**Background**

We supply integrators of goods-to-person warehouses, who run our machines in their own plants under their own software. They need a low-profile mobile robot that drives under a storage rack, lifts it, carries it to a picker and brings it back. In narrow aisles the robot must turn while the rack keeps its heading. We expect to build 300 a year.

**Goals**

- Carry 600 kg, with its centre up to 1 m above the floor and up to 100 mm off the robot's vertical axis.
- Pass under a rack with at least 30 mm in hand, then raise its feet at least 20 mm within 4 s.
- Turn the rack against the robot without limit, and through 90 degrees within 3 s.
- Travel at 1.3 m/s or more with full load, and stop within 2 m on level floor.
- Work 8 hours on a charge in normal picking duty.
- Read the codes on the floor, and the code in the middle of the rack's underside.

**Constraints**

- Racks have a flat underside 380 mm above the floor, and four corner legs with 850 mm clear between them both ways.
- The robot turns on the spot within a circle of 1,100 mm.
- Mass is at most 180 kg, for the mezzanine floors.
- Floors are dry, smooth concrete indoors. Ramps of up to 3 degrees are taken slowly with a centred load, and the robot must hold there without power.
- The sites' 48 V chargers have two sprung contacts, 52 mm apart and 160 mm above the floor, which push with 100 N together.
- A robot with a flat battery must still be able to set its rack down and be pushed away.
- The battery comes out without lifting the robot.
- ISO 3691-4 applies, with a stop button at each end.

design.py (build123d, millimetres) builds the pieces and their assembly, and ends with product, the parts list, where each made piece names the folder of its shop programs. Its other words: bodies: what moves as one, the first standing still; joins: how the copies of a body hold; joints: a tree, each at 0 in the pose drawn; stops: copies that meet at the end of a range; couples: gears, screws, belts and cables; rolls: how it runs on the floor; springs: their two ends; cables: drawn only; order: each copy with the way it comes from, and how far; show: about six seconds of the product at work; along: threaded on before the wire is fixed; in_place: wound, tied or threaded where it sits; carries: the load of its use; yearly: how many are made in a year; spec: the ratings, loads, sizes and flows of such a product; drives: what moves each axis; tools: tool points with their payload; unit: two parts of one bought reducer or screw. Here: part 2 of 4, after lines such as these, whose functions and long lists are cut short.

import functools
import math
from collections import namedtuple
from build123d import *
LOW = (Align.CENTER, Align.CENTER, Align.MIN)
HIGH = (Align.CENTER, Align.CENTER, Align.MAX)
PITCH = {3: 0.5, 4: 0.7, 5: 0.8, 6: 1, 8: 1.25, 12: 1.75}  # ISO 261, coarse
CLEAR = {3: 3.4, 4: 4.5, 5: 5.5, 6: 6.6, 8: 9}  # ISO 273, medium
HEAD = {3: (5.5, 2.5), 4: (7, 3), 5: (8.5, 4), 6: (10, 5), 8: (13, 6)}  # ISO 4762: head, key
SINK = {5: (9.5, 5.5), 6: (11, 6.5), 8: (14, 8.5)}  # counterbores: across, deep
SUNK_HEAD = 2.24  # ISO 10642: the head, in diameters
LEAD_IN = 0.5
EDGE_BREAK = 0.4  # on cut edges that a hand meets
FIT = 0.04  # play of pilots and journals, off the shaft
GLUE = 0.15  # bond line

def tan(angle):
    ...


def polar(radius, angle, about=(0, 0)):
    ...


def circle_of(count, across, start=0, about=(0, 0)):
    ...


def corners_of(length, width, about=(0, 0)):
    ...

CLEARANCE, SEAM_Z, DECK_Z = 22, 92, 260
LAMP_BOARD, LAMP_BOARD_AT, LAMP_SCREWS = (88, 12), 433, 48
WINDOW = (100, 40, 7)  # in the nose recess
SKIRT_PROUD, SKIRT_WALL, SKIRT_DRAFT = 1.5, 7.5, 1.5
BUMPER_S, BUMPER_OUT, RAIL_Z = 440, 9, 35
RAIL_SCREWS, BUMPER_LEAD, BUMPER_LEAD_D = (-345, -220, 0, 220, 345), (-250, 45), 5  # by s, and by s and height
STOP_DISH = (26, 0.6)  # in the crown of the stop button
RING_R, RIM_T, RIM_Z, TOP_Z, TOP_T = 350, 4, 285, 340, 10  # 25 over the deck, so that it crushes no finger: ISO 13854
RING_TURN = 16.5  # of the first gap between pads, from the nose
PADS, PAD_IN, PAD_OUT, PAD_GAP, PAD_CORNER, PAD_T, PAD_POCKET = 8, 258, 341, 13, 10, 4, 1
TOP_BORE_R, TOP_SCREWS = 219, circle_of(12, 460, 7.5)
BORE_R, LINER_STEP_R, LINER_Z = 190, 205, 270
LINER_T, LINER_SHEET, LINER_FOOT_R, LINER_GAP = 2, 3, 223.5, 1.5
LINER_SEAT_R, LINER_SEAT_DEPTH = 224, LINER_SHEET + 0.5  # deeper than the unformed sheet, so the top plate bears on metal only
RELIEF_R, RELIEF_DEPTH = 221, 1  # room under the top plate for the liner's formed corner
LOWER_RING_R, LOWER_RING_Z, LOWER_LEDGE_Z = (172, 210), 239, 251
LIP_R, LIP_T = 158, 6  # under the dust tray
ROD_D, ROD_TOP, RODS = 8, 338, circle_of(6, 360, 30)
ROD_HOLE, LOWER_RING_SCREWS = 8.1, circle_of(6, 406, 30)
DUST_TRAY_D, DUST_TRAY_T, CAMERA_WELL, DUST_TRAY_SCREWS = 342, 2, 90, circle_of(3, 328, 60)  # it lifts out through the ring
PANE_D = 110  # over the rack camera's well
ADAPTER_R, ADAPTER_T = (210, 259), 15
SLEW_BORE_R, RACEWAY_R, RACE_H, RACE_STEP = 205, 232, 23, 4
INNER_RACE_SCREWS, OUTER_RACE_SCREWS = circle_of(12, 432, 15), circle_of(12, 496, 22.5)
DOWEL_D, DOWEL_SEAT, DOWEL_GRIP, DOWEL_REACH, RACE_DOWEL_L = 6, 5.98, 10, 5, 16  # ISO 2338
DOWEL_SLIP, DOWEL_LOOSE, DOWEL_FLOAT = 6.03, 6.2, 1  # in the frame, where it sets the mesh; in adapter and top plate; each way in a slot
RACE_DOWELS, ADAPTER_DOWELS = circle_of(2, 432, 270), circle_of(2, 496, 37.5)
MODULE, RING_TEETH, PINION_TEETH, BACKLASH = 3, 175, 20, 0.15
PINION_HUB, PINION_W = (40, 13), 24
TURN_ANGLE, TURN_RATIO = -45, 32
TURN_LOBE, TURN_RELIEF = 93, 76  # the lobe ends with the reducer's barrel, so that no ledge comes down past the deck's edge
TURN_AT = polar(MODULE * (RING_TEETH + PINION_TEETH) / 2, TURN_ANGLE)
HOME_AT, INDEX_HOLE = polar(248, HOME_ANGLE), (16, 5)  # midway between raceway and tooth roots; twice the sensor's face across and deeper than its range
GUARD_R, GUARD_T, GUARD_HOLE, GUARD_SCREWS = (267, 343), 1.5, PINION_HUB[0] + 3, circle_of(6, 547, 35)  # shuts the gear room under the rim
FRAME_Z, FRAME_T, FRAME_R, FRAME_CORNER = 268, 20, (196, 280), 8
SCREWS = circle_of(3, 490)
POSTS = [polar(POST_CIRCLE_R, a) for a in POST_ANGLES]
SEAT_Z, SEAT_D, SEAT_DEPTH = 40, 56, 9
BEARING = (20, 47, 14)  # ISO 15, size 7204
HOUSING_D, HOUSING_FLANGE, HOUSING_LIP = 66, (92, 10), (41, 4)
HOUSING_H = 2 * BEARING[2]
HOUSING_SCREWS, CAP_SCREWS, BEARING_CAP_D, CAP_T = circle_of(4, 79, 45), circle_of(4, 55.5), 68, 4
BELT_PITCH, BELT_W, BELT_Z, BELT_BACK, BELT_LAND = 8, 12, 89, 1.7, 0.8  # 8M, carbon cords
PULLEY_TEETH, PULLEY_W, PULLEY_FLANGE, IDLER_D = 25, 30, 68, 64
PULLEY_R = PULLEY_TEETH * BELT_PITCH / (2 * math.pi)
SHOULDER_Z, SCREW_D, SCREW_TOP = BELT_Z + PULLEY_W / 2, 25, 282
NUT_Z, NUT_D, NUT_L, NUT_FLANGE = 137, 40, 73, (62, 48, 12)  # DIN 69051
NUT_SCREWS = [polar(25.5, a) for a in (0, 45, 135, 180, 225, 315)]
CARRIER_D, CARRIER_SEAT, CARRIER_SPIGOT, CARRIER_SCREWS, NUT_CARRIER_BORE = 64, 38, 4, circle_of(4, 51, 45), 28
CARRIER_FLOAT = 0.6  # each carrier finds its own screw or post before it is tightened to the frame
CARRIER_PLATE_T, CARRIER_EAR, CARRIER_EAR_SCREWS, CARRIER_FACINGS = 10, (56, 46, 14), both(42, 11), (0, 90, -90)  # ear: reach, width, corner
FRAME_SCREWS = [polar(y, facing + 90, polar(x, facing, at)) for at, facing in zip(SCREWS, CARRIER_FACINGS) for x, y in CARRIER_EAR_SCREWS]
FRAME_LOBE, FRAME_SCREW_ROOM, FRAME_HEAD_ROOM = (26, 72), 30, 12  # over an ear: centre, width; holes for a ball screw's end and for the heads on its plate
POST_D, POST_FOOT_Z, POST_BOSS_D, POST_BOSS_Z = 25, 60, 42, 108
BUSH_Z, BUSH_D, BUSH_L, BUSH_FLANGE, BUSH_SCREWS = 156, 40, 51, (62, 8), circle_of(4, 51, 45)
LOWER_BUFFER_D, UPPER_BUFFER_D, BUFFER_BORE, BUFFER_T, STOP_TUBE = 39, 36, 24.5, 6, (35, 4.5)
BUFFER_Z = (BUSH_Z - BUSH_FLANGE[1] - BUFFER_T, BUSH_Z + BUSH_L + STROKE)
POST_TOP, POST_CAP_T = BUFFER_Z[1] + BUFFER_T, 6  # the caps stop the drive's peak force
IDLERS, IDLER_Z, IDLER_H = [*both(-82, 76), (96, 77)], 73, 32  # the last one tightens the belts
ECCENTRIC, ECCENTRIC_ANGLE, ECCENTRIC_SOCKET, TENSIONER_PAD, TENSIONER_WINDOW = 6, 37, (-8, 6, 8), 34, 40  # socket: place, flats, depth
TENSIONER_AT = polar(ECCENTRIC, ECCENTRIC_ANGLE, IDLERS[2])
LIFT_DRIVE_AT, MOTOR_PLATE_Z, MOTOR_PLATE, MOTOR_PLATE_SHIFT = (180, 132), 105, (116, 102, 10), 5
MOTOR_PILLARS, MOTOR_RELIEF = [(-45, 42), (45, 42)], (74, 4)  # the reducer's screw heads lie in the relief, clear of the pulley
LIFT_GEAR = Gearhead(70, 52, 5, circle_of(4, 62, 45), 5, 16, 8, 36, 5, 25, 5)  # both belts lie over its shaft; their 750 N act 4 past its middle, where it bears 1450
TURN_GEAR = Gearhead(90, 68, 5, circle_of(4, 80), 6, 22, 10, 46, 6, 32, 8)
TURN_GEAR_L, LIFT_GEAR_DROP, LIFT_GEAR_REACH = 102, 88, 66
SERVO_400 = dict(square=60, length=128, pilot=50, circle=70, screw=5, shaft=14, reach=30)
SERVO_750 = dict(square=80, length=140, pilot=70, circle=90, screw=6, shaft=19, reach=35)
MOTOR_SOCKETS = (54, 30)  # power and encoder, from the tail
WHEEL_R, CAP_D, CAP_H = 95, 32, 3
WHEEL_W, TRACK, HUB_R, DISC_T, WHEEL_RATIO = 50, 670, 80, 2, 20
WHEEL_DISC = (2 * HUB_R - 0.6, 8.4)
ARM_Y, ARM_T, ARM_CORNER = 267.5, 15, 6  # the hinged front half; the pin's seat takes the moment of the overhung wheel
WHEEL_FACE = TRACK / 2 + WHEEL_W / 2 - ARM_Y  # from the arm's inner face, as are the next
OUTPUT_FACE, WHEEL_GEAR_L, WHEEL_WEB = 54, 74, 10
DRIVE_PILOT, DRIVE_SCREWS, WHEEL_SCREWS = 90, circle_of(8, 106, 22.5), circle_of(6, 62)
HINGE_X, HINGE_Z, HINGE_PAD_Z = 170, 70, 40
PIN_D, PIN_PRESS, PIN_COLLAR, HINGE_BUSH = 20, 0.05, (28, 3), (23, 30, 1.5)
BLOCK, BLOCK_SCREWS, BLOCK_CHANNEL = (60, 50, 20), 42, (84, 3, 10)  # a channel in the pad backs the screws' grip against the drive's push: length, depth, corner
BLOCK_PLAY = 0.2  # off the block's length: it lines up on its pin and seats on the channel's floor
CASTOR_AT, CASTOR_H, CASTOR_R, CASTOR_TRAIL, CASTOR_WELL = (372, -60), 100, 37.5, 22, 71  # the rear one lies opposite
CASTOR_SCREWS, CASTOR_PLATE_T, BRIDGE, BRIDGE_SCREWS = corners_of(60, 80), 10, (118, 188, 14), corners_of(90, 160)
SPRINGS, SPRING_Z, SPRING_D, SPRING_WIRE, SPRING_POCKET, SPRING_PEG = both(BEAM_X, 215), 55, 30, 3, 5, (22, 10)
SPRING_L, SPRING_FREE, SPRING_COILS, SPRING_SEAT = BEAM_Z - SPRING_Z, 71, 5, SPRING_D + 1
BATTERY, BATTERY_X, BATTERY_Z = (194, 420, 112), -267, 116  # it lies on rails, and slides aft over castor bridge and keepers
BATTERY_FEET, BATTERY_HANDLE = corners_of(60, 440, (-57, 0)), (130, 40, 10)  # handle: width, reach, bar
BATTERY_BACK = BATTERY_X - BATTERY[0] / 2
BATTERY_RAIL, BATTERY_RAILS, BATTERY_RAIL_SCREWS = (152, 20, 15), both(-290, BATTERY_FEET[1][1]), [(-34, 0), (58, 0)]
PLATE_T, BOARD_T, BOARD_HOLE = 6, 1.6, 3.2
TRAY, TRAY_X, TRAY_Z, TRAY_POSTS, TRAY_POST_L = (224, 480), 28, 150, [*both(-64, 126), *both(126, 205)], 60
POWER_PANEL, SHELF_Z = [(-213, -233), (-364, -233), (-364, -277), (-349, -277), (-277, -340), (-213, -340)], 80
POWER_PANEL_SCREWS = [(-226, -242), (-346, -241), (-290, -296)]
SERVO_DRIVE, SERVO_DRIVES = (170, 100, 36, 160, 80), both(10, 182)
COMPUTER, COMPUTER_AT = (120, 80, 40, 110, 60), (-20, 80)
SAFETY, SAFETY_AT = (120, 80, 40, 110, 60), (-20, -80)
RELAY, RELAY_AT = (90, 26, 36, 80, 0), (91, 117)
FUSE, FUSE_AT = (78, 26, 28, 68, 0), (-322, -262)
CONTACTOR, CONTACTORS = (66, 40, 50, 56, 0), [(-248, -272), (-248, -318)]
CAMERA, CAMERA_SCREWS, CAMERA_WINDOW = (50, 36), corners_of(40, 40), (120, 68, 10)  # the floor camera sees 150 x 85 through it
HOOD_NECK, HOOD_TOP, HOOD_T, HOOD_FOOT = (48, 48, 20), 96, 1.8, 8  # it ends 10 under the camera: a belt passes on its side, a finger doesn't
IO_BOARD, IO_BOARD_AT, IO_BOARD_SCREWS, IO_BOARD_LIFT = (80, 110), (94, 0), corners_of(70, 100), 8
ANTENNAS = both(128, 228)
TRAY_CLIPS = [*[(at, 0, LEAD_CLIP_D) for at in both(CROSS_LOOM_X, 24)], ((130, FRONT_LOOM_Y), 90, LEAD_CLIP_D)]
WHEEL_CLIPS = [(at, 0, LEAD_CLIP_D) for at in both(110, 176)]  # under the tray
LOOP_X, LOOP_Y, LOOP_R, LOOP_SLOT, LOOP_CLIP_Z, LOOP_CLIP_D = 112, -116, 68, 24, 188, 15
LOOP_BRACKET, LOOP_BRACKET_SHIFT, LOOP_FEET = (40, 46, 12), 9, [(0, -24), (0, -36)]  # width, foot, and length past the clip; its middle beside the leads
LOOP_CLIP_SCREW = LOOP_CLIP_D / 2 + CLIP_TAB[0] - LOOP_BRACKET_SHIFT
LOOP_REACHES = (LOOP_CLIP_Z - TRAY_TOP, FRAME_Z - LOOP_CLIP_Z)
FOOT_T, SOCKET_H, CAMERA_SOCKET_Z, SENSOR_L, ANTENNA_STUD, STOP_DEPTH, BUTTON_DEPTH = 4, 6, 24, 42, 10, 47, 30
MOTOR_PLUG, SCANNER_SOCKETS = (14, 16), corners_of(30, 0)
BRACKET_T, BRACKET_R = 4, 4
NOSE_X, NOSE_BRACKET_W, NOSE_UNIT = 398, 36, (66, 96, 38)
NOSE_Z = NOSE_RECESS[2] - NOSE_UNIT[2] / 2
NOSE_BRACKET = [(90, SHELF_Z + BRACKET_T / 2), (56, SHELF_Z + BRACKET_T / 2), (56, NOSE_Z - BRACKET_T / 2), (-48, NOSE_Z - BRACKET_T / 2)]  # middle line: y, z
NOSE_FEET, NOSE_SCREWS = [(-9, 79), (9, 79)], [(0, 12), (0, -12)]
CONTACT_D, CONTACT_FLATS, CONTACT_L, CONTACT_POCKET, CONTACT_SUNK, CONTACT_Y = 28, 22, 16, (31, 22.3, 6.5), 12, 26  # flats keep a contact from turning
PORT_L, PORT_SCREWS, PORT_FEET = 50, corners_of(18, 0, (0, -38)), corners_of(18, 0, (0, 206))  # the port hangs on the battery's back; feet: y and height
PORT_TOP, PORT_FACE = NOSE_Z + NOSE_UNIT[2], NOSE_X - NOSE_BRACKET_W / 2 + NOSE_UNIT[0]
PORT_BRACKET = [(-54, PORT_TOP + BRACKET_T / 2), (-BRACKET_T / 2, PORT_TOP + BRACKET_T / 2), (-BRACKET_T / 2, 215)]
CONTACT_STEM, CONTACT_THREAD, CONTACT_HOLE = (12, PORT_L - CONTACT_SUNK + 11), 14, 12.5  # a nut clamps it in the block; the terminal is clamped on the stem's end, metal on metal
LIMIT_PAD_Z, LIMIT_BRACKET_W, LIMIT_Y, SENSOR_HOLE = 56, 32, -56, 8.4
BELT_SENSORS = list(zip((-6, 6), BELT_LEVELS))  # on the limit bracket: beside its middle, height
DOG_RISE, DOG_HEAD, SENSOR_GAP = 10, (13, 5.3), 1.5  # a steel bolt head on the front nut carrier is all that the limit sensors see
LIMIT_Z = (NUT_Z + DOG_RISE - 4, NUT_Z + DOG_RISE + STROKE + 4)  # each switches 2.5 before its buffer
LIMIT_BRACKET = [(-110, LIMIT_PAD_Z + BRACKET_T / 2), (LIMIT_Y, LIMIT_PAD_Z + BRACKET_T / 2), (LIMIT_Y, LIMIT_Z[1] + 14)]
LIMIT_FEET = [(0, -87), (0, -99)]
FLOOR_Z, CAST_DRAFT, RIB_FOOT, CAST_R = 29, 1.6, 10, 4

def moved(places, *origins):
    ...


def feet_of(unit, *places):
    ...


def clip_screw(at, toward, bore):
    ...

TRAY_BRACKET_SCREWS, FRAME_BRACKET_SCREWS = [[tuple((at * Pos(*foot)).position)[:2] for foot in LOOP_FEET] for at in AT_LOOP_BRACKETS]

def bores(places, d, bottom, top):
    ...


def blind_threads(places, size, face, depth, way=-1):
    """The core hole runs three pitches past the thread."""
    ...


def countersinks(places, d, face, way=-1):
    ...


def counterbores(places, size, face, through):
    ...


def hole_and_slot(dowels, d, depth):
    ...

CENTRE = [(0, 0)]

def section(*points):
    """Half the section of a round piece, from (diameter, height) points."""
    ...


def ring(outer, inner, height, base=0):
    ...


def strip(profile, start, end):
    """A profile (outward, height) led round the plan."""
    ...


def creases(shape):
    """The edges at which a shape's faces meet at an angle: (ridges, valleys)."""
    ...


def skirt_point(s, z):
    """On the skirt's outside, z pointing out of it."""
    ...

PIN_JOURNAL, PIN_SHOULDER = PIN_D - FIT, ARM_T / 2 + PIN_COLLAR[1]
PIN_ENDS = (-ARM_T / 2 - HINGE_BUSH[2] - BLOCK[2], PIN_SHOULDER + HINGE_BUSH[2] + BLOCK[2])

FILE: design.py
PIN_INNER = [(PIN_JOURNAL - 2, PIN_ENDS[0]), (PIN_JOURNAL, PIN_ENDS[0] + 1), (PIN_JOURNAL, -ARM_T / 2), (PIN_D + PIN_PRESS, LEAD_IN - ARM_T / 2), (PIN_D + PIN_PRESS, ARM_T / 2), (PIN_COLLAR[0], ARM_T / 2)]
PIN_OUTER = [(PIN_JOURNAL - 2, PIN_ENDS[1]), (PIN_JOURNAL, PIN_ENDS[1] - 1), (PIN_JOURNAL, PIN_SHOULDER), (PIN_COLLAR[0], PIN_SHOULDER)]


def make_hinge_pin():
    """Its middle is pressed into the arm up to the collar; both ends run in bushes."""
    with BuildPart() as pin:
        revolve(section((0, PIN_ENDS[0]), *PIN_INNER, *PIN_OUTER[::-1], (0, PIN_ENDS[1])))
    return pin.part


def hinge_block_outline():
    with BuildSketch() as outline:
        with Locations((0, HINGE_PAD_Z - HINGE_Z)):
            Rectangle(BLOCK[0] - BLOCK_PLAY, BLOCK[1], align=(Align.CENTER, Align.MIN))
        chamfer(outline.vertices(), 2 * LEAD_IN)
    return outline.sketch


def make_hinge_block():
    """The pin's axis is z; the foot lies toward -y."""
    _, height, width = BLOCK
    with BuildPart() as block:
        extrude(hinge_block_outline(), -width)
        bores(CENTRE, HINGE_BUSH[0], -width, 0)
        countersinks(CENTRE, HINGE_BUSH[0] + 2 * LEAD_IN, 0)
        with Locations(Plane.XZ):
            bores(corners_of(BLOCK_SCREWS, 0, (0, -width / 2)), CLEAR[8], -height, height)
    return block.part


def make_hinge_spring():
    return ring(SPRING_D, SPRING_D - 2 * SPRING_WIRE, SPRING_L)


def make_wheel_disc():
    return ring(*WHEEL_DISC, DISC_T)


def stud(size, length):
    """Section points of a threaded end below z = 0, with its relief."""
    core = size - 1.6 * PITCH[size]
    return [(0, -length), (core, -length), (size, 0.8 * PITCH[size] - length), (size, -2), (core, -2), (core, 0)]


CAP_STUD = (8, 14)  # locked with a weak thread locker
CAP_FLATS = 30  # for a spanner, ISO 272


def make_wheel_cap():
    with BuildPart() as cap:
        revolve(section(*stud(*CAP_STUD), (CAP_D, 0), (CAP_D, CAP_H - LEAD_IN), (CAP_D - 2 * LEAD_IN, CAP_H), (0, CAP_H)))
        Box(CAP_FLATS, 2 * CAP_D, 3 * CAP_STUD[1], mode=Mode.INTERSECT)
    return cap.part


# ---- Lift
def make_bearing_housing():
    (flange, flange_t), (lip, spigot), seat, pilot = HOUSING_FLANGE, HOUSING_LIP, BEARING[1], SEAT_D - FIT
    with BuildPart() as housing:
        revolve(section((lip, -spigot), (pilot - 2, -spigot), (pilot, 1 - spigot), (pilot, 0), (flange, 0), (flange, flange_t), (HOUSING_D, flange_t), (HOUSING_D, HOUSING_H),
                        (seat + 2 * LEAD_IN, HOUSING_H), (seat, HOUSING_H - LEAD_IN), (seat, 0), (lip, 0)))
        bores(HOUSING_SCREWS, CLEAR[6], 0, flange_t)
        blind_threads(CAP_SCREWS, 4, HOUSING_H, 10)
    return housing.part


def make_bearing_cap():
    with BuildPart() as cap:
        add(ring(BEARING_CAP_D, HOUSING_LIP[0], CAP_T))
        bores(CAP_SCREWS, CLEAR[4], 0, CAP_T)
        countersinks(CAP_SCREWS, SUNK_HEAD * 4, CAP_T)  # ISO 10642
    return cap.part


def carrier_head(length, spigot):
    """Section points of a carrier's upper end, with or without a spigot into its plate."""
    pilot, top = CARRIER_SEAT - CARRIER_FLOAT, length + spigot
    return [(CARRIER_D, length - 0.5), (CARRIER_D - 1, length), *([(pilot, length), (pilot, top - LEAD_IN), (pilot - 2 * LEAD_IN, top)] if spigot else [])]


def carrier(length, spigot, bore, seat, seat_length, screws, size):
    """A sleeve that stands on the flange of a nut or bush, and carries the lift frame."""
    with BuildPart() as sleeve:
        revolve(section((bore, 0), (CARRIER_D - 1, 0), (CARRIER_D, 0.5), *carrier_head(length, spigot), (bore, length + spigot)))
        bores(CENTRE, seat, 0, seat_length)
        countersinks(CENTRE, seat + 2 * LEAD_IN, 0, 1)
        blind_threads(screws, size, 0, 16, 1)
        blind_threads(CARRIER_SCREWS, 6, length, 14)
    return sleeve.part


NUT_CARRIER = (FRAME_Z - CARRIER_PLATE_T - NUT_Z, CARRIER_SPIGOT, NUT_CARRIER_BORE, NUT_D, NUT_L + 2, NUT_SCREWS, 6)
BUSH_CARRIER = (FRAME_Z - BUSH_Z, 0, CARRIER_SEAT, BUSH_D, BUSH_L + 2, BUSH_SCREWS, 5)


def make_nut_carrier():
    with BuildPart() as sleeve:
        add(carrier(*NUT_CARRIER))
        with Locations(Plane.XZ):
            bores([(0, DOG_RISE)], 8, 0, CARRIER_D)
    return sleeve.part


def carrier_plate_blank():
    with BuildSketch() as blank:
        Circle(CARRIER_D / 2)
        RectangleRounded(*CARRIER_EAR, align=(Align.MIN, Align.CENTER))
        fillet([v for v in blank.vertices() if abs(math.hypot(v.X, v.Y) - CARRIER_D / 2) < 0.01 and abs(v.Y) > 1], CARRIER_EAR[2])
        Circle(CARRIER_SEAT / 2, mode=Mode.SUBTRACT)
    return blank.sketch


def make_carrier_plate():
    with BuildPart() as plate:
        extrude(carrier_plate_blank(), CARRIER_PLATE_T, dir=(0, 0, 1))
        bores(CARRIER_SCREWS, CLEAR[6], 0, CARRIER_PLATE_T)
        bores(CARRIER_EAR_SCREWS, 8, 0, CARRIER_PLATE_T)
    return plate.part


def make_bush_carrier():
    return carrier(*BUSH_CARRIER)


def make_guide_post():
    length = POST_TOP - POST_FOOT_Z
    with BuildPart() as post:
        Cylinder(POST_D / 2, length, align=LOW)  # ground shafting, h6
        chamfer(post.edges().filter_by(GeomType.CIRCLE), 1)
        blind_threads(CENTRE, 8, length, 20)
        blind_threads(CENTRE, 8, 0, 20, 1)
    return post.part


def make_stop_tube():
    return ring(STOP_TUBE[0], STOP_TUBE[0] - 2 * STOP_TUBE[1], BUFFER_Z[0] - POST_BOSS_Z)


def make_lower_buffer():
    return ring(LOWER_BUFFER_D, BUFFER_BORE, BUFFER_T)


def make_upper_buffer():
    return ring(UPPER_BUFFER_D, BUFFER_BORE, BUFFER_T)


def make_post_cap():
    return ring(UPPER_BUFFER_D, CLEAR[8], POST_CAP_T)


def motor_plate_outline():
    with BuildSketch() as outline:
        with Locations((0, MOTOR_PLATE_SHIFT)):
            RectangleRounded(*MOTOR_PLATE[:2], 10)
    return outline.sketch


def make_motor_plate():
    """The reducer seats on z = 0."""
    thickness = MOTOR_PLATE[2]
    with BuildPart() as plate:
        extrude(motor_plate_outline(), thickness)
        bores(CENTRE, LIFT_GEAR.pilot, 0, thickness)
        bores(CENTRE, MOTOR_RELIEF[0], thickness - MOTOR_RELIEF[1], thickness)
        bores(LIFT_GEAR.screws, CLEAR[LIFT_GEAR.screw], 0, thickness)
        bores(MOTOR_PILLARS, CLEAR[8], 0, thickness)
    return plate.part


FRAME_THREADS = [(INNER_RACE_SCREWS, 8), (LOWER_RING_SCREWS, 5), (GUARD_SCREWS, 4), (FRAME_BRACKET_SCREWS, 5)]


def sharp_corners(outline):
    def ways(vertex):
        return [edge % t for edge in outline.edges() for t in (0, 1) if (edge @ t - Vector(vertex)).length < 0.01]

    return [v for v in outline.vertices() if Vector.cross(*ways(v)).length > 0.05]


def lift_frame_outline():
    with BuildSketch() as outline:
        Circle(FRAME_R[1])
        for at, width in [*((at, CARRIER_D) for at in POSTS), (TURN_AT, TURN_LOBE)]:
            SlotCenterPoint(Vector(at) * 0.8, at, width)
        for at, facing in zip(SCREWS, CARRIER_FACINGS):
            with Locations(Location(polar(FRAME_LOBE[0], facing, at), facing + 180)):
                Circle(FRAME_LOBE[1] / 2)
        fillet(sharp_corners(outline), FRAME_CORNER)
        Circle(FRAME_R[0], mode=Mode.SUBTRACT)
    return outline.sketch


def make_lift_frame():
    with BuildPart() as frame:
        extrude(lift_frame_outline(), FRAME_T)
        bores(POSTS, CARRIER_SEAT, 0, FRAME_T)
        counterbores(moved(CARRIER_SCREWS, *POSTS), 6, FRAME_T, FRAME_T)
        bores(SCREWS, FRAME_SCREW_ROOM, 0, FRAME_T)
        bores(moved(CARRIER_SCREWS, *SCREWS), FRAME_HEAD_ROOM, 0, FRAME_T)
        counterbores(FRAME_SCREWS, 8, FRAME_T, FRAME_T)
        bores([TURN_AT], TURN_GEAR.pilot, 0, FRAME_T)
        bores([TURN_AT], TURN_RELIEF, FRAME_T - SINK[TURN_GEAR.screw][1], FRAME_T)
        counterbores(moved(TURN_GEAR.screws, TURN_AT), TURN_GEAR.screw, FRAME_T, FRAME_T)
        hole_and_slot(RACE_DOWELS, DOWEL_SLIP, FRAME_T)
        for places, size in FRAME_THREADS:
            bores(places, size, 0, FRAME_T)
        bores([HOME_AT], 8, 0, FRAME_T)  # M8 x 1
    return frame.part


# ---- Ring
def gear_outline(teeth, first=0):
    """Involute teeth of 20 degrees, ISO 53; the first points along the angle given."""
    pitch_r = MODULE * teeth / 2
    base, root, tip = pitch_r * math.cos(math.radians(20)), pitch_r - 1.25 * MODULE, pitch_r + MODULE

    def half(r):
        roll = math.acos(base / r)
        return math.degrees((math.pi * MODULE / 2 - BACKLASH) / (2 * pitch_r) + tan(20) - math.radians(20) - math.tan(roll) + roll)

    foot = max(base, root + 0.25 * MODULE)
    flank = [(r, half(r)) for r in (foot, (foot + tip) / 2, tip)]
    toe = flank[0][1] + math.degrees(0.2 * MODULE / root)
    edges = []
    for k in range(teeth):
        a, b = first + 360 * k / teeth, first + 360 * (k + 1) / teeth
        up, down = [polar(r, a - w) for r, w in flank], [polar(r, a + w) for r, w in flank[::-1]]
        edges += [Edge.make_line(polar(root, a - toe), up[0]), Edge.make_three_point_arc(*up), Edge.make_line(up[-1], down[0]), Edge.make_three_point_arc(*down),
                  Edge.make_line(down[-1], polar(root, a + toe)), Edge.make_line(polar(root, a + toe), polar(root, b - toe))]
    return Face(Wire(edges))


def keyway_depth(d, key):
    return d / 2 + key / 2 - 0.2


def keyed_bore(d, key, bottom, top):
    """A bore with a DIN 6885 keyway toward +x."""
    bores(CENTRE, d, bottom, top)
    with Locations((0, 0, bottom)):
        Box(keyway_depth(d, key), key, top - bottom, align=(Align.MIN, Align.CENTER, Align.MIN), mode=Mode.SUBTRACT)


HUB_GRIP, HUB_RECESS = LIFT_GEAR.reach - LIFT_GEAR.collar + 0.5, 24  # the end washer clamps the hub, not the shaft


def make_pinion():
    top = PINION_HUB[1] + PINION_W
    with BuildPart() as pinion:
        Cylinder(PINION_HUB[0] / 2, PINION_HUB[1], align=LOW)
        extrude(Pos(0, 0, PINION_HUB[1]) * gear_outline(PINION_TEETH), PINION_W, dir=(0, 0, 1))
        keyed_bore(TURN_GEAR.shaft, TURN_GEAR.key, 0, top)
        countersinks(CENTRE, TURN_GEAR.shaft + 2 * LEAD_IN, 0, 1)
    return pinion.part


def gear_guard_blank():
    with BuildSketch() as blank:
        Circle(GUARD_R[1])
        Circle(GUARD_R[0], mode=Mode.SUBTRACT)
        with Locations(TURN_AT, *POSTS):
            Circle(GUARD_HOLE / 2, mode=Mode.SUBTRACT)
        with Locations(*FRAME_SCREWS):
            Circle(SINK[8][0] / 2 + LEAD_IN, mode=Mode.SUBTRACT)
        with Locations(*GUARD_SCREWS):
            Circle(CLEAR[4] / 2, mode=Mode.SUBTRACT)
    return blank.sketch


def make_gear_guard():
    with BuildPart() as guard:
        extrude(gear_guard_blank(), GUARD_T)
    return guard.part


def make_adapter_ring():
    with BuildPart() as adapter:
        add(ring(2 * ADAPTER_R[1], 2 * ADAPTER_R[0], ADAPTER_T))
        bores(CENTRE, 2 * LINER_SEAT_R, ADAPTER_T - LINER_SEAT_DEPTH, ADAPTER_T)
        hole_and_slot(ADAPTER_DOWELS, DOWEL_LOOSE, ADAPTER_T)
        counterbores(OUTER_RACE_SCREWS, 8, ADAPTER_T, ADAPTER_T)
        bores(TOP_SCREWS, 6, 0, ADAPTER_T)
    return adapter.part


def pad_outline(grow=0):
    """One pad, lying about +x."""
    half = 180 / PADS
    apex = ((PAD_GAP / 2 - grow) / math.sin(math.radians(half)), 0)
    with BuildSketch() as outline:
        with Locations(Rot(0, 0, 180)):
            Circle(PAD_OUT + grow)
            Circle(PAD_IN - grow, mode=Mode.SUBTRACT)
        Polygon(apex, polar(2 * RING_R, -half, apex), polar(2 * RING_R, half, apex), align=None, mode=Mode.INTERSECT)
        fillet(outline.vertices(), max(PAD_CORNER + grow, 0.5))
    return outline.sketch


PAD_ANGLES = [(k + 0.5) * 360 / PADS for k in range(PADS)]
PAD_PLAY = 0.5


def make_pad():
    with BuildPart() as pad:
        extrude(pad_outline(), PAD_T, dir=(0, 0, 1))
    return pad.part


def make_top_plate():
    with BuildPart() as plate:
        add(ring(2 * (RING_R - RIM_T), 2 * TOP_BORE_R, TOP_T))
        chamfer(plate.edges().filter_by(GeomType.CIRCLE).group_by(Axis.Z)[-1], EDGE_BREAK)
        for angle in PAD_ANGLES:
            extrude(Location((0, 0, TOP_T), angle) * pad_outline(PAD_PLAY), PAD_POCKET, dir=(0, 0, -1), mode=Mode.SUBTRACT)
        counterbores(TOP_SCREWS, 6, TOP_T, TOP_T)
        countersinks(TOP_SCREWS, SINK[6][0] + 2 * EDGE_BREAK, TOP_T)
        bores(CENTRE, 2 * RELIEF_R, 0, RELIEF_DEPTH)
        hole_and_slot(ADAPTER_DOWELS, DOWEL_LOOSE, DOWEL_REACH + 1)
    return plate.part


def make_rim():
    with BuildPart() as rim:
        add(ring(2 * RING_R, 2 * (RING_R - RIM_T), TOP_Z - RIM_Z))
        chamfer(rim.edges().filter_by(GeomType.CIRCLE), EDGE_BREAK)
    return rim.part


LINER_FOOT_Z = GLUE - TOP_T - LINER_SEAT_DEPTH


def liner_form(inset):
    """The solid under the liner's skin, reaching past its trim lines; z = 0 is the ring's top."""
    foot, floor, outer, far = LINER_FOOT_Z + LINER_T - inset, LINER_Z - TOP_Z - 2 - inset, TOP_BORE_R - LINER_GAP - inset, 390 + inset
    bore, slope = BORE_R + inset, inset * tan(22.5)
    with BuildPart() as form:
        with BuildSketch(Plane.XZ) as profile:
            Polygon((0, floor), (0, floor - 5), (far, floor - 5), (far, foot), (outer, foot), (outer - 0.4, -inset), (LINER_STEP_R + 2 + slope, -inset), (LINER_STEP_R - 1 + slope, -3 - inset),
                    (bore + 0.8, -3 - inset), (bore - 1, floor), align=None)
            fillet([v for v in profile.vertices() if v.Y > -4 - inset and abs(v.X - LINER_STEP_R) > 5], 4 - inset)
        revolve(axis=Axis.Z)
    return form.part


def make_liner():
    with BuildPart() as liner:
        add(liner_form(0))
        add(liner_form(LINER_T), mode=Mode.SUBTRACT)
        with Locations((0, 0, LINER_Z - TOP_Z)):
            Cylinder(LINER_FOOT_R, TOP_Z, align=LOW, mode=Mode.INTERSECT)
    return liner.part


def make_lower_ring():
    (inner, outer), ledge, top = LOWER_RING_R, LOWER_LEDGE_Z - LOWER_RING_Z, FRAME_Z - LOWER_RING_Z
    with BuildPart() as lower:
        revolve(section((2 * LIP_R, 0), (2 * outer, 0), (2 * outer, top), (2 * BORE_R, top), (2 * BORE_R, ledge), (2 * inner, ledge), (2 * inner, LIP_T), (2 * LIP_R, LIP_T)))
        chamfer(creases(lower.part)[0], EDGE_BREAK)
        bores(RODS, ROD_HOLE, 0, ledge)
        bores(DUST_TRAY_SCREWS, 4, 0, LIP_T)
        bores(LOWER_RING_SCREWS, CLEAR[5], 0, top)
    return lower.part


ROD_L, ROD_TIP_R = ROD_TOP - LOWER_RING_Z, 3


def make_rod():
    with BuildPart() as rod:
        revolve(section((0, 0), (ROD_D - 2 * LEAD_IN, 0), (ROD_D, LEAD_IN), (ROD_D, ROD_L), (0, ROD_L)))
        fillet(rod.edges().filter_by(GeomType.CIRCLE).sort_by(Axis.Z)[-1], ROD_TIP_R)
    return rod.part


def make_dust_tray():
    with BuildPart() as tray:
        add(ring(DUST_TRAY_D, CAMERA_WELL, DUST_TRAY_T))
        bores(DUST_TRAY_SCREWS, CLEAR[5], 0, DUST_TRAY_T)
    return tray.part


def make_camera_pane():
    with BuildPart() as pane:
        Cylinder(PANE_D / 2, DUST_TRAY_T, align=LOW)
    return pane.part


def make_camera_hood():  # it shuts the floor's window off from belts and screws
    length, width, corner = CAMERA_WINDOW
    with BuildPart() as hood:
        with BuildSketch():
            RectangleRounded(length + 2 * HOOD_FOOT, width + 2 * HOOD_T + 1, corner / 2)
        extrude(amount=HOOD_T)
        for wall, mode in ((HOOD_T, Mode.ADD), (0, Mode.SUBTRACT)):
            for z, (a, b, r) in ((0, CAMERA_WINDOW), (HOOD_TOP - FLOOR_Z, HOOD_NECK)):
                with BuildSketch(Plane.XY.offset(z)):
                    RectangleRounded(a + 2 * wall, b + 2 * wall, r + wall)
            loft(ruled=True, mode=mode)
    return hood.part


# ---- Carriers of the electrics
TRAY_UNIT_SCREWS = feet_of(SERVO_DRIVE, *SERVO_DRIVES) + feet_of(COMPUTER, COMPUTER_AT) + feet_of(SAFETY, SAFETY_AT) + feet_of(RELAY, RELAY_AT)

TRAY_THREADS = [(TRAY_UNIT_SCREWS, 4), (moved(IO_BOARD_SCREWS, IO_BOARD_AT), 3), (ANTENNAS + [clip_screw(*clip) for clip in TRAY_CLIPS + WHEEL_CLIPS], 6), (TRAY_BRACKET_SCREWS, 5)]
PANEL_UNIT_SCREWS = feet_of(FUSE, FUSE_AT) + feet_of(CONTACTOR, *CONTACTORS)
BATTERY_RAIL_THREADS = [(BATTERY_X + x - BATTERY_RAILS[0][0], 0) for x, y in BATTERY_FEET if y > 0]


def electronics_tray_blank():
    with BuildSketch() as blank:
        with Locations((TRAY_X, 0)):
            RectangleRounded(*TRAY, 10)
        with Locations(*TRAY_POSTS):
            Circle(CLEAR[6] / 2, mode=Mode.SUBTRACT)
        with Locations(TENSIONER_AT):  # for the keys that set the belts
            Circle(TENSIONER_WINDOW / 2, mode=Mode.SUBTRACT)
        SlotCenterPoint((TRAY_X + TRAY[0] / 2, LOOP_Y), (LOOP_X, LOOP_Y), LOOP_SLOT, mode=Mode.SUBTRACT)
    return blank.sketch


def make_electronics_tray():
    with BuildPart() as tray:
        extrude(electronics_tray_blank(), PLATE_T)
        bores(CAMERA_SCREWS, CLEAR[4], 0, PLATE_T)
        for places, size in TRAY_THREADS:
            bores(places, size, 0, PLATE_T)
    return tray.part


def power_panel_blank():
    with BuildSketch() as blank:
        Polygon(*POWER_PANEL, align=None)
        fillet(blank.vertices(), 4)
    return blank.sketch


def make_power_panel():
    with BuildPart() as panel:
        extrude(power_panel_blank(), PLATE_T)
        bores(POWER_PANEL_SCREWS, CLEAR[5], 0, PLATE_T)
        bores(PANEL_UNIT_SCREWS, 4, 0, PLATE_T)
    return panel.part


def make_battery_rail():
    height = BATTERY_RAIL[2]
    with BuildPart() as rail:
        Box(*BATTERY_RAIL, align=LOW)
        bores(BATTERY_RAIL_SCREWS, CLEAR[6], 0, height)
        countersinks(BATTERY_RAIL_SCREWS, SUNK_HEAD * 6, height)  # ISO 10642
        bores(BATTERY_RAIL_THREADS, 6, 0, height)
    return rail.part


def bent_strip(middle, width):
    with BuildPart() as bracket:
        with BuildLine(Plane.YZ):
            FilletPolyline(*middle, radius=BRACKET_R + BRACKET_T / 2)
        with BuildSketch(Plane((0, *middle[0]), x_dir=(1, 0, 0), z_dir=(0, 1, 0))):
            Rectangle(width, BRACKET_T)
        sweep()
    return bracket.part


def make_nose_bracket():
    with BuildPart() as bracket:
        add(bent_strip(NOSE_BRACKET, NOSE_BRACKET_W))
        bores(NOSE_FEET + NOSE_SCREWS, CLEAR[5], SHELF_Z, NOSE_Z)
    return bracket.part


def make_limit_bracket():
    with BuildPart() as bracket:
        add(bent_strip(LIMIT_BRACKET, LIMIT_BRACKET_W))
        bores(LIMIT_FEET, CLEAR[5], LIMIT_PAD_Z, LIMIT_PAD_Z + BRACKET_T)
        with Locations(Plane.XZ):
            bores([(0, z) for z in LIMIT_Z] + BELT_SENSORS, SENSOR_HOLE, -LIMIT_Y - BRACKET_T, -LIMIT_Y + BRACKET_T)
    return bracket.part


def loop_bracket_line(reach):
    _, foot, past = LOOP_BRACKET
    return [(-foot, BRACKET_T / 2), (-BRACKET_T / 2, BRACKET_T / 2), (-BRACKET_T / 2, reach + past)]


def loop_bracket(reach):
    """Its foot lies on z = 0, its clip on y = 0."""
    with BuildPart() as bracket:
        add(bent_strip(loop_bracket_line(reach), LOOP_BRACKET[0]))
        bores(LOOP_FEET, CLEAR[5], 0, BRACKET_T)
        with Locations(Plane.XZ):
            bores([(LOOP_CLIP_SCREW, reach)], 6, 0, BRACKET_T)
    return bracket.part


def make_tray_bracket():
    return loop_bracket(LOOP_REACHES[0])


def make_frame_bracket():
    return loop_bracket(LOOP_REACHES[1])


PORT_BRACKET_HOLES = [(x, -PORT_FACE - z - BATTERY_BACK) for x, z in PORT_SCREWS]
CONTACTS = corners_of(2 * CONTACT_Y, 0)


def make_port_bracket():
    """The battery's back lies on y = 0."""
    with BuildPart() as bracket:
        add(bent_strip(PORT_BRACKET, NOSE_BRACKET_W))
        bores(PORT_BRACKET_HOLES, CLEAR[5], PORT_TOP, PORT_TOP + BRACKET_T)
        with Locations(Plane.XZ):
            bores(PORT_FEET, CLEAR[5], 0, BRACKET_T)
    return bracket.part


def make_charging_block():
    """The contacts face +z; the bracket lies toward +y."""
    _, width, height = NOSE_UNIT
    with BuildPart() as block:
        with BuildSketch():
            RectangleRounded(width, height, WINDOW[2])
        extrude(amount=-PORT_L)
        with BuildSketch():
            with Locations(*CONTACTS):
                RectangleRounded(*CONTACT_POCKET)
        extrude(amount=-CONTACT_SUNK, mode=Mode.SUBTRACT)
        bores(CONTACTS, CONTACT_HOLE, -PORT_L, 0)
        with Locations(Plane.XZ):
            blind_threads(PORT_SCREWS, 5, -height / 2, 15, 1)
    return block.part


def make_charging_contact():
    stem, reach = CONTACT_STEM
    with BuildPart() as contact:
        revolve(section((0, -reach), (stem - 1, -reach), (stem, 0.5 - reach), (stem, 0), (CONTACT_D - 2, 0), (CONTACT_D, 1), (CONTACT_D, CONTACT_L - 1), (CONTACT_D - 2, CONTACT_L), (0, CONTACT_L)))
        Box(2 * CONTACT_D, CONTACT_FLATS, 3 * reach, mode=Mode.INTERSECT)
        blind_threads(CENTRE, 6, -reach, 12, 1)
    return contact.part


def make_led_board():
    with BuildPart() as board:
        Box(*LAMP_BOARD, BOARD_T, align=LOW)
        bores(corners_of(LAMP_SCREWS, 0), BOARD_HOLE, 0, BOARD_T)
    return board.part


def make_io_board():
    with BuildPart() as board:
        Box(*IO_BOARD, BOARD_T, align=LOW)
        bores(IO_BOARD_SCREWS, BOARD_HOLE, 0, BOARD_T)
    return board.part


# ---- Bought parts: fasteners
def hexagon(flats, bottom, top, mode=Mode.ADD):
    with BuildSketch(Plane.XY.offset(bottom)) as outline:
        RegularPolygon(flats / 2, 6, major_radius=False)
    extrude(outline.sketch, top - bottom, mode=mode)


@functools.cache
def cap_screw(size, length):  # ISO 4762
    head, key = HEAD[size]
    with BuildPart() as screw:
        revolve(section((0, -length), (size - 1.2, -length), (size, 0.6 - length), (size, 0), (head, 0), (head, 0.9 * size), (head - 0.2 * size, size), (0, size)))
        hexagon(key, 0.45 * size, size, Mode.SUBTRACT)
    return screw.part


@functools.cache
def countersunk_screw(size, length):  # ISO 10642
    with BuildPart() as screw:
        revolve(section((0, -length), (size - 1.2, -length), (size, 0.6 - length), (size, -0.62 * size), (SUNK_HEAD * size, 0), (0, 0)))
        hexagon({4: 2.5, 6: 4, 8: 5}[size], -0.45 * size, 0, Mode.SUBTRACT)
    return screw.part


@functools.cache
def button_screw(size, length):  # ISO 7380
    head, key = {4: (7.6, 2.5), 5: (9.5, 3)}[size]
    with BuildPart() as screw:
        revolve(section((0, -length), (size - 1.2, -length), (size, 0.6 - length), (size, 0), (head, 0), (0.9 * head, 0.22 * size), (0.45 * head, 0.55 * size), (0, 0.55 * size)))
        hexagon(key, 0.15 * size, size, Mode.SUBTRACT)
    return screw.part


@functools.cache
def hexagon_bolt(size, length):  # ISO 4017
    flats, height = {6: (10, 4), 8: DOG_HEAD}[size]
    with BuildPart() as bolt:
        hexagon(flats, 0, height)
        revolve(section((0, -length), (size - 1.2, -length), (size, 0.6 - length), (size, 0), (0, 0)))
    return bolt.part


def dowel(length):  # ISO 2338
    with BuildPart() as pin:
        Cylinder(DOWEL_D / 2, length, align=LOW)
        chamfer(pin.edges().filter_by(GeomType.CIRCLE), 0.6)
    return pin.part


def tapping_screw():  # 2.9 x 9.5
    with BuildPart() as screw:
        revolve(section((0, -9.5), (0.6, -9.5), (2.9, -7.2), (2.9, 0), (5.5, 0), (5.5, 1.4), (3.6, 2.4), (0, 2.4)))
    return screw.part


def thin_nut(bore, flats, height):
    with BuildPart() as nut:
        hexagon(flats, 0, height)
        bores(CENTRE, bore, 0, height)
    return nut.part


def standoff(size, flats, length, stud_length):
    with BuildPart() as post:
        hexagon(flats, 0, length)
        Cylinder(size / 2, stud_length, align=HIGH)
        bores(CENTRE, size, length - 2.2 * size, length)
    return post.part


def parallel_key(size, length):
    """DIN 6885 A; it lies along z, its underside on x = 0."""
    with BuildPart() as key:
        with BuildSketch(Plane.YZ):
            SlotOverall(length, size, rotation=90)
        extrude(amount=size)
    return key.part


SCREW_KEY = Pos(6.5, 0, BELT_Z - 2)


def key_seat(gear):
    return Pos((gear.shaft - gear.key - 1) / 2, 0, (gear.collar + gear.reach) / 2)


def make_lock_nut():  # DIN 981, KM4
    with BuildPart() as nut:
        add(ring(32, BEARING[0], -6))
        with PolarLocations(16, 4):
            Box(4, 4, 12, mode=Mode.SUBTRACT)
    return nut.part


# ---- Bought parts: drives
def servo_case(square, length, pilot, circle, screw, shaft, reach):
    """Flange on z = 0; behind it the stator, the brake and the encoder's cap, with their two plugs toward +x."""
    with BuildPart() as case:
        with BuildSketch():
            RectangleRounded(square, square, 4)
        extrude(amount=18 - length)
        with BuildSketch(Plane.XY.offset(-8)):
            with PolarLocations(circle / 2 + 10, 4, 45):
                SlotCenterToCenter(20, HEAD[screw][0] + 3)
        extrude(amount=-length, mode=Mode.SUBTRACT)
        Cylinder(0.42 * square, length, align=HIGH)
        revolve(section((0, 0), (pilot - FIT, 0), (pilot - FIT, 2.5), (pilot - 1, 3), (0, 3)))
        with Locations(*[(square / 2, 0, z - length) for z in MOTOR_SOCKETS]):
            Box(2 * MOTOR_PLUG[0], MOTOR_PLUG[1], MOTOR_PLUG[1])
        bores(circle_of(4, circle, 45), CLEAR[screw], -8, 0)
        bores(CENTRE, shaft + 0.1, 10 - length, 3)
        bores(CENTRE, square / 2 + 1, 44.9 - length, -14.9)
    return case.part


def servo_rotor(square, length, shaft, reach, **_):
    with BuildPart() as rotor:
        revolve(section((0, 11 - length), (shaft, 11 - length), (shaft, 45 - length), (square / 2, 45 - length), (square / 2, -15), (shaft, -15), (shaft, reach - 1), (shaft - 2, reach), (0, reach)))
        add(Pos(shaft / 2 - 3, 0, reach - 12) * parallel_key(5, 20))
    return rotor.part


def motor_seat(pilot, circle, screw, shaft, reach, **_):
    """Cuts a reducer's motor flange, which faces -z, with the room for its input hub."""
    bores(CENTRE, pilot, 0, 4)
    bores(CENTRE, shaft + 6, 0, 6)
    bores(CENTRE, shaft + 14.1, 5.9, reach + 3.1)
    bores(circle_of(4, circle, 45), screw, 0, 14)


def reducer_input(depth, shaft, reach, **_):
    """Keyed hub and sun shaft, measured from the motor flange."""
    with BuildPart() as hub:
        revolve(section((0, 6), (shaft + 14, 6), (shaft + 14, reach + 3), (12, reach + 3), (12, depth), (0, depth)))
        keyed_bore(shaft, 5, 6, reach)
    return hub.part


def make_wheel_reducer_case():
    with BuildPart() as case:
        revolve(section((0, -44), (90, -44), (90, -10), (120, -10), (120, 0), (DRIVE_PILOT - FIT, 0), (DRIVE_PILOT - FIT, 12), (88, 13), (88, 42), (0, 42)))
        with BuildSketch(Plane.XY.offset(-44)):
            RectangleRounded(80, 80, 4)
        extrude(amount=44 - WHEEL_GEAR_L)
        bores(DRIVE_SCREWS, 6, -10, 0)
        bores(CENTRE, 12.1, -WHEEL_GEAR_L, 0)
        bores(CENTRE, 70.1, -25.1, 0.1)
        bores(CENTRE, 50.1, 0, 42)
        with Locations((0, 0, -WHEEL_GEAR_L)):
            motor_seat(**SERVO_750)
    return case.part


def make_wheel_reducer_output():
    with BuildPart() as output:
        revolve(section((0, -25), (70, -25), (70, 0), (50, 0), (50, 42.5), (80, 42.5), (80, OUTPUT_FACE), (40 - FIT, OUTPUT_FACE), (40 - FIT, OUTPUT_FACE + 3), (38, OUTPUT_FACE + 4), (0, OUTPUT_FACE + 4)))
        bores(WHEEL_SCREWS, 8, 42.5, OUTPUT_FACE)
    return output.part


def gear_head(gear, length):
    """The round output end of a planetary reducer, its face on z = 0."""
    neck, room, pilot = gear.shaft + 3.1, gear.pilot + 0.1, gear.pilot - FIT
    with BuildPart() as head:
        revolve(section((neck, gear.spigot), (gear.pilot - 1, gear.spigot), (pilot, gear.spigot - LEAD_IN), (pilot, 0), (gear.body, 0), (gear.body, -length),
                        (neck, -length), (neck, -40.1), (room, -40.1), (room, -19.9), (neck, -19.9)))
        bores(gear.screws, gear.screw, -14, 0)
    return head.part


def gear_output(gear, tail):
    neck = gear.shaft + 3
    with BuildPart() as output:
        revolve(section((0, -tail), (neck, -tail), (neck, -40), (gear.pilot, -40), (gear.pilot, -20), (neck, -20), (neck, gear.collar), (gear.shaft, gear.collar), (gear.shaft, gear.reach - LEAD_IN),
                        (gear.shaft - 2 * LEAD_IN, gear.reach), (0, gear.reach)))
        add(key_seat(gear) * parallel_key(gear.key, gear.key_length), mode=Mode.SUBTRACT)
        bores(CENTRE, gear.end_screw, gear.reach - 2.5 * gear.end_screw, gear.reach)  # DIN 332 D
    return output.part


TURN_MOTOR_SEAT = Location((0, 0, -TURN_GEAR_L), TURN_ANGLE + 180)


def make_turn_reducer_case():
    with BuildPart() as case:
        add(gear_head(TURN_GEAR, TURN_GEAR_L))
        with Locations(TURN_MOTOR_SEAT):
            motor_seat(**SERVO_400)
    return case.part


LIFT_MOTOR_SEAT = Location((LIFT_GEAR_REACH, 0, -LIFT_GEAR_DROP), (0, -90, 0)) * Rot(0, 0, -90)


def make_lift_reducer_case():
    with BuildPart() as case:
        add(gear_head(LIFT_GEAR, LIFT_GEAR_DROP - 30))
        with BuildSketch(LIFT_MOTOR_SEAT):
            RectangleRounded(61, 61, 4)
        extrude(amount=LIFT_GEAR_REACH + 31)
        bores(CENTRE, LIFT_GEAR.shaft + 3.1, -LIFT_GEAR_DROP - 7, -45)
        with Locations(LIFT_MOTOR_SEAT):
            motor_seat(**SERVO_400)
            bores(CENTRE, 12.1, 0, LIFT_GEAR_REACH)
    return case.part


def make_wheel_hub():
    back, front, web = WHEEL_FACE - WHEEL_W, WHEEL_FACE - DISC_T, OUTPUT_FACE + WHEEL_WEB
    with BuildPart() as hub:
        revolve(section((0, OUTPUT_FACE + 5), (40, OUTPUT_FACE + 5), (40, OUTPUT_FACE), (140, OUTPUT_FACE), (144, back), (2 * HUB_R, back), (2 * HUB_R, front), (144, front), (140, web), (30, web), (28, front), (0, front)))
        bores(WHEEL_SCREWS, CLEAR[8], OUTPUT_FACE, web)
        bores(CENTRE, CAP_STUD[0], front - 16, front)
    return hub.part


def make_tyre():
    with BuildPart() as tyre:
        add(ring(2 * WHEEL_R, 2 * HUB_R, -WHEEL_W, WHEEL_FACE))
        fillet(tyre.edges().filter_by(GeomType.CIRCLE).group_by(SortBy.RADIUS)[-1], 5)
    return tyre.part


def make_castor_plate():
    with BuildPart() as plate:
        with BuildSketch():
            RectangleRounded(84, 100, 10)
        extrude(amount=-5)
        revolve(section((0, -5), (70, -5), (70, -10), (30, -10), (30, -14), (44, -14), (44, -18), (0, -18)))
        bores(CASTOR_SCREWS, CLEAR[8], -5, 0)
    return plate.part


CASTOR_AXLE = Location((-CASTOR_TRAIL, 0, CASTOR_R - CASTOR_H), (90, 0, 0))


def make_castor_fork():
    with BuildPart() as fork:
        revolve(section((0, -22), (72, -22), (72, -10.1), (30.1, -10.1), (30.1, -13.9), (44.1, -13.9), (44.1, -18.1), (0, -18.1)))
        with BuildSketch(Plane.XZ) as blade:
            Polygon((-35, -22), (-38, -78), (-10, -78), (30, -22), align=None)
            fillet(blade.vertices().group_by(Axis.Y)[0], 10)
        extrude(amount=6, both=True)
        with Locations(CASTOR_AXLE):
            bores(CENTRE, 12.1, -6, 6)
    return fork.part


def make_castor_wheels():
    half = [(12, 6.2), (2 * CASTOR_R - 4, 6.2), (2 * CASTOR_R, 8), (2 * CASTOR_R, 30), (2 * CASTOR_R - 4, 31.5), (56, 31.5), (52, 28), (0, 28)]
    with BuildPart() as wheels:
        revolve(section(*half, *[(d, -z) for d, z in half[::-1]]))
    return wheels.part


def make_hinge_bush():
    outer, flange, thickness = HINGE_BUSH
    with BuildPart() as bush:
        revolve(section((PIN_D, -BLOCK[2]), (outer - 1, -BLOCK[2]), (outer, 1.2 - BLOCK[2]), (outer, 0), (flange, 0), (flange, thickness - 0.1), (PIN_D, thickness - 0.1)))
    return bush.part


def make_bearing_outer():
    _, outer, width = BEARING
    with BuildPart() as race:
        revolve(section((39, 0), (outer - 1, 0), (outer, 0.5), (outer, width - 0.5), (outer - 1, width), (39, width), (39, width / 2 + 2), (43, width / 2), (39, width / 2 - 2)))
    return race.part


def make_bearing_inner():
    bore, _, width = BEARING
    with BuildPart() as race:
        revolve(section((bore, 0), (30, 0), (30, 1), (38.9, 1), (38.9, width / 2 - 2), (42.9, width / 2), (38.9, width / 2 + 2), (38.9, width - 1), (30, width - 1), (30, width), (bore, width)))
    return race.part


def make_ball_screw():
    journal = BEARING[0]
    with BuildPart() as screw:
        revolve(section((0, SEAT_Z - 7), (journal - 1, SEAT_Z - 7), (journal, SEAT_Z - 6.5), (journal, SHOULDER_Z), (SCREW_D, SHOULDER_Z), (SCREW_D, SCREW_TOP - 1), (SCREW_D - 2, SCREW_TOP), (0, SCREW_TOP)))
        add(SCREW_KEY * parallel_key(6, 25), mode=Mode.SUBTRACT)
    return screw.part


def make_ball_nut():
    flange, flats, thickness = NUT_FLANGE
    with BuildPart() as nut:
        revolve(section((0, -thickness), (flange, -thickness), (flange, 0), (NUT_D - 0.02, 0), (NUT_D - 0.02, NUT_L - 1), (NUT_D - 2, NUT_L), (0, NUT_L)))
        Box(flange + 2, flats, 3 * NUT_L, mode=Mode.INTERSECT)
        bores(CENTRE, SCREW_D + 0.4, -thickness, NUT_L)
        bores(NUT_SCREWS, CLEAR[6], -thickness, 0)
    return nut.part


def make_ball_bush():
    flange, thickness = BUSH_FLANGE
    with BuildPart() as bush:
        revolve(section((POST_D + FIT, -thickness), (flange, -thickness), (flange, 0), (BUSH_D - 0.02, 0), (BUSH_D - 0.02, BUSH_L - 0.6), (BUSH_D - 1.2, BUSH_L), (POST_D + FIT, BUSH_L)))
        bores(BUSH_SCREWS, CLEAR[5], -thickness, 0)
        bores(BUSH_SCREWS, 9, -thickness, -3)
    return bush.part


def pulley(bore, key, hub, recess=0):
    """The flange between the belts is z = 0, the hub lies below; a groove and the keyway face +x."""
    tip, half = PULLEY_R - BELT_LAND - 0.02, PULLEY_W / 2
    with BuildPart() as wheel:
        with BuildSketch():
            Circle(tip)
            with PolarLocations(tip, PULLEY_TEETH):
                Polygon((0.5, -3.2), (0.5, 3.2), (-3.6, 1.4), (-3.6, -1.4), align=None, mode=Mode.SUBTRACT)
        extrude(amount=half - 1.5, both=True)
        with Locations((0, 0, half - 0.75), (0, 0, 0.75 - half)):
            Cylinder(PULLEY_FLANGE / 2, 1.5)
        Cylinder(PULLEY_FLANGE / 2, 1)
        with Locations((0, 0, -half)):
            Cylinder(15, hub, align=HIGH)
        keyed_bore(bore, key, -half - hub, half)
        if recess:
            bores(CENTRE, HUB_RECESS, recess - half - hub, half)
    return wheel.part


IDLER_NECK, TENSIONER_NECK, IDLER_RACE = 18, 30, 12  # a sleeve's ends, and how much wider its bearings are


def roller(neck):
    bore, race = neck + 0.1, neck + IDLER_RACE + 0.1
    with BuildPart() as wheel:
        revolve(section((bore, 2), (IDLER_D, 2), (IDLER_D, IDLER_H - 2), (bore, IDLER_H - 2), (bore, IDLER_H - 4.9), (race, IDLER_H - 4.9), (race, 4.9), (bore, 4.9)))
    return wheel.part


def roller_sleeve(neck, offset):
    race = neck + IDLER_RACE
    with BuildPart() as sleeve:
        revolve(section((0, 0), (neck, 0), (neck, 5), (race, 5), (race, IDLER_H - 5), (neck, IDLER_H - 5), (neck, IDLER_H), (0, IDLER_H)))
        bores([(offset, 0)], 8.2, 0, IDLER_H)
    return sleeve.part


def make_tensioner_sleeve():
    x, flats, depth = ECCENTRIC_SOCKET
    with BuildPart() as sleeve:
        add(roller_sleeve(TENSIONER_NECK, ECCENTRIC))
        with BuildSketch(Pos(x, 0, IDLER_H)):
            RegularPolygon(flats / 2, 6, major_radius=False)
        extrude(amount=-depth, mode=Mode.SUBTRACT)
    return sleeve.part


# The belt's wheels, anticlockwise, with their pitch radii; idlers bear on its back.
IDLER_PITCH_R = -IDLER_D / 2 - BELT_BACK
BELT_WHEELS = [(SCREWS[0], PULLEY_R), (LIFT_DRIVE_AT, PULLEY_R), (IDLERS[2], IDLER_PITCH_R), (IDLERS[0], IDLER_PITCH_R), (SCREWS[1], PULLEY_R), (SCREWS[2], PULLEY_R), (IDLERS[1], IDLER_PITCH_R)]


def belt_laps():
    """For each wheel: centre, radius, the belt's heading as it arrives, and how far along the belt it arrives, leaves and reaches the next."""
    runs = []
    for (a, r), (b, q) in zip(BELT_WHEELS, BELT_WHEELS[1:] + BELT_WHEELS[:1]):
        apart = math.dist(a, b)
        runs.append((math.degrees(math.atan2(b[1] - a[1], b[0] - a[0]) - math.asin((q - r) / apart)), math.sqrt(apart**2 - (q - r) ** 2)))
    laps, s = [], 0
    for k, (centre, r) in enumerate(BELT_WHEELS):
        wrap = abs(r) * math.radians(math.copysign(1, r) * (runs[k][0] - runs[k - 1][0]) % 360)
        laps.append((centre, r, runs[k - 1][0], s, s + wrap, s + wrap + runs[k][1]))
        s = laps[-1][-1]
    return laps


BELT_LAPS = belt_laps()
BELT_TEETH = round(BELT_LAPS[-1][-1] / BELT_PITCH)
BELT_STEP = BELT_LAPS[-1][-1] / BELT_TEETH


def belt_point(s, out):
    centre, r, heading, arrives, leaves, _ = next(lap for lap in BELT_LAPS if s <= lap[-1])
    heading += math.degrees((min(s, leaves) - arrives) / r)
    return polar(max(s - leaves, 0), heading, polar(r + out, heading - 90, centre))


def meshed(at):
    """The place of a pulley, turned so that its grooves take the belt's teeth."""
    arrives, leaves = next(lap[3:5] for lap in BELT_LAPS if lap[0] == at)
    x, y = belt_point(((arrives + leaves) / 2 // BELT_STEP + 0.5) * BELT_STEP, 0)
    return Location((*at, 0), math.degrees(math.atan2(y - at[1], x - at[0])))


def make_belt():
    back = []
    for *_, arrives, leaves, reaches in BELT_LAPS:
        back += [Edge.make_three_point_arc(*[belt_point(s, BELT_BACK) for s in (arrives, (arrives + leaves) / 2, leaves)]), Edge.make_line(belt_point(leaves, BELT_BACK), belt_point(reaches, BELT_BACK))]
    teeth = [belt_point((k + 0.5) * BELT_STEP + along, -BELT_LAND - deep) for k in range(BELT_TEETH) for along, deep in ((-2.6, 0), (-1.3, 3.2), (1.3, 3.2), (2.6, 0))]
    with BuildPart() as belt:
        extrude(Face(Wire(back), [Wire.make_polygon(teeth)]), BELT_W, dir=(0, 0, 1), clean=False)
    return belt.part


def make_slewing_inner_race():
    d, middle = 2 * RACEWAY_R, (RACE_H + RACE_STEP) / 2
    with BuildPart() as race:
        revolve(section((2 * SLEW_BORE_R, 0), (d - 1, 0), (d - 1, middle - 6.4), (d + 11.8, middle), (d - 1, middle + 6.4), (d - 1, RACE_H), (2 * SLEW_BORE_R, RACE_H)))
        counterbores(INNER_RACE_SCREWS, 8, RACE_H, RACE_H)
        bores(RACE_DOWELS, DOWEL_SEAT, 0, DOWEL_GRIP)
    return race.part


def make_slewing_outer_race():
    d, middle, top = 2 * RACEWAY_R, (RACE_H + RACE_STEP) / 2, RACE_STEP + RACE_H
    with BuildPart() as cuts:
        revolve(section((0, 0), (d + 1, 0), (d + 1, middle - 5.5), (d + 12, middle), (d + 1, middle + 5.5), (d + 1, top), (0, top)))
        with Locations(*[(x, y, top) for x, y in OUTER_RACE_SCREWS]):
            Cylinder(4, 17, align=HIGH)
        with Locations(*[(x, y, top) for x, y in ADAPTER_DOWELS]):
            Cylinder(DOWEL_SEAT / 2, DOWEL_GRIP, align=HIGH)
        with Locations((*HOME_AT, RACE_STEP)):  # index hole for the home sensor
            Cylinder(INDEX_HOLE[0] / 2, INDEX_HOLE[1], align=LOW)
    with BuildPart() as race:
        extrude(Pos(0, 0, RACE_STEP) * gear_outline(RING_TEETH, TURN_ANGLE - RING_TURN), RACE_H, dir=(0, 0, 1), clean=False)
        add(cuts.part, mode=Mode.SUBTRACT, clean=False)
    return race.part


# ---- Bought parts: what shows on the covers
def skirt_strip(*points):
    """A profile (out from the skirt, height above the rail's middle) round one end."""
    with BuildSketch() as profile:
        with Locations(Location((SKIRT_PROUD + (SEAM_Z - RAIL_Z) * tan(SKIRT_DRAFT), RAIL_Z), SKIRT_DRAFT)):
            Polygon(*points, align=None)
    return strip(profile.sketch, -BUMPER_S, BUMPER_S)


RAIL_T = 4
RAIL = [(0, -5.5), (2, -5.5), (2, -6.2), (RAIL_T, -5.5), (RAIL_T, 5.5), (2, 6.2), (2, 5.5), (0, 5.5)]  # barbed
BUMPER_GROOVE = [(1.5, 8.5), (1.5, 14), (4, 14), (3.5, 15.5), (0, 16)]  # along the top of the edge, under a lip that lies on the skirt


def make_bumper_rail():
    with BuildPart() as rail:
        add(skirt_strip(*RAIL))
        with Locations(*[skirt_point(s, RAIL_Z) for s in RAIL_SCREWS]):
            bores(CENTRE, CLEAR[4], -1, RAIL_T)
            countersinks(CENTRE, SUNK_HEAD * 4 + 0.2, RAIL_T + 0.1)
    return rail.part


def make_bumper_edge():
    return skirt_strip((0, -13), (BUMPER_OUT - 3, -13), (BUMPER_OUT - 0.8, -11.5), (BUMPER_OUT, -9), (BUMPER_OUT, 5), (BUMPER_OUT - 1, 7.5), (BUMPER_OUT - 3, 8.5), *BUMPER_GROOVE, *RAIL[::-1])


def make_stop_body():
    with BuildPart() as body:
        revolve(section((0, -13), (22, -13), (22, 0), (28, 0), (28, 11), (18.2, 11), (18.2, 3), (0, 3)))
    return body.part


def make_stop_head():
    with BuildPart() as head:
        revolve(section((0, 8), (18, 8), (18, 16), (28.4, 16), (28.4, 8), (30, 8), (33, 25), (40, 26), (40, 34), (STOP_DISH[0], 35), (STOP_DISH[0] - 1, 35 - STOP_DISH[1]), (0, 35 - STOP_DISH[1])))
        fillet(head.edges().filter_by(GeomType.CIRCLE).group_by(SortBy.RADIUS)[-1], 2.5)
    return head.part


def make_stop_contacts():
    with BuildPart() as contacts:
        with Locations((0, 0, -13)):
            Box(29, 29, 6, align=HIGH)
            with GridLocations(10, 0, 2, 1):
                Box(9.7, 38, STOP_DEPTH - 13, align=HIGH)
    return contacts.part


def make_button_body():
    with BuildPart() as body:
        revolve(section((0, -BUTTON_DEPTH), (20, -BUTTON_DEPTH), (20, -16), (22, -16), (22, 0), (26, 0), (26, 1.2), (24, 2.2), (17.2, 2.2), (17.2, -3.5), (0, -3.5)))
    return body.part
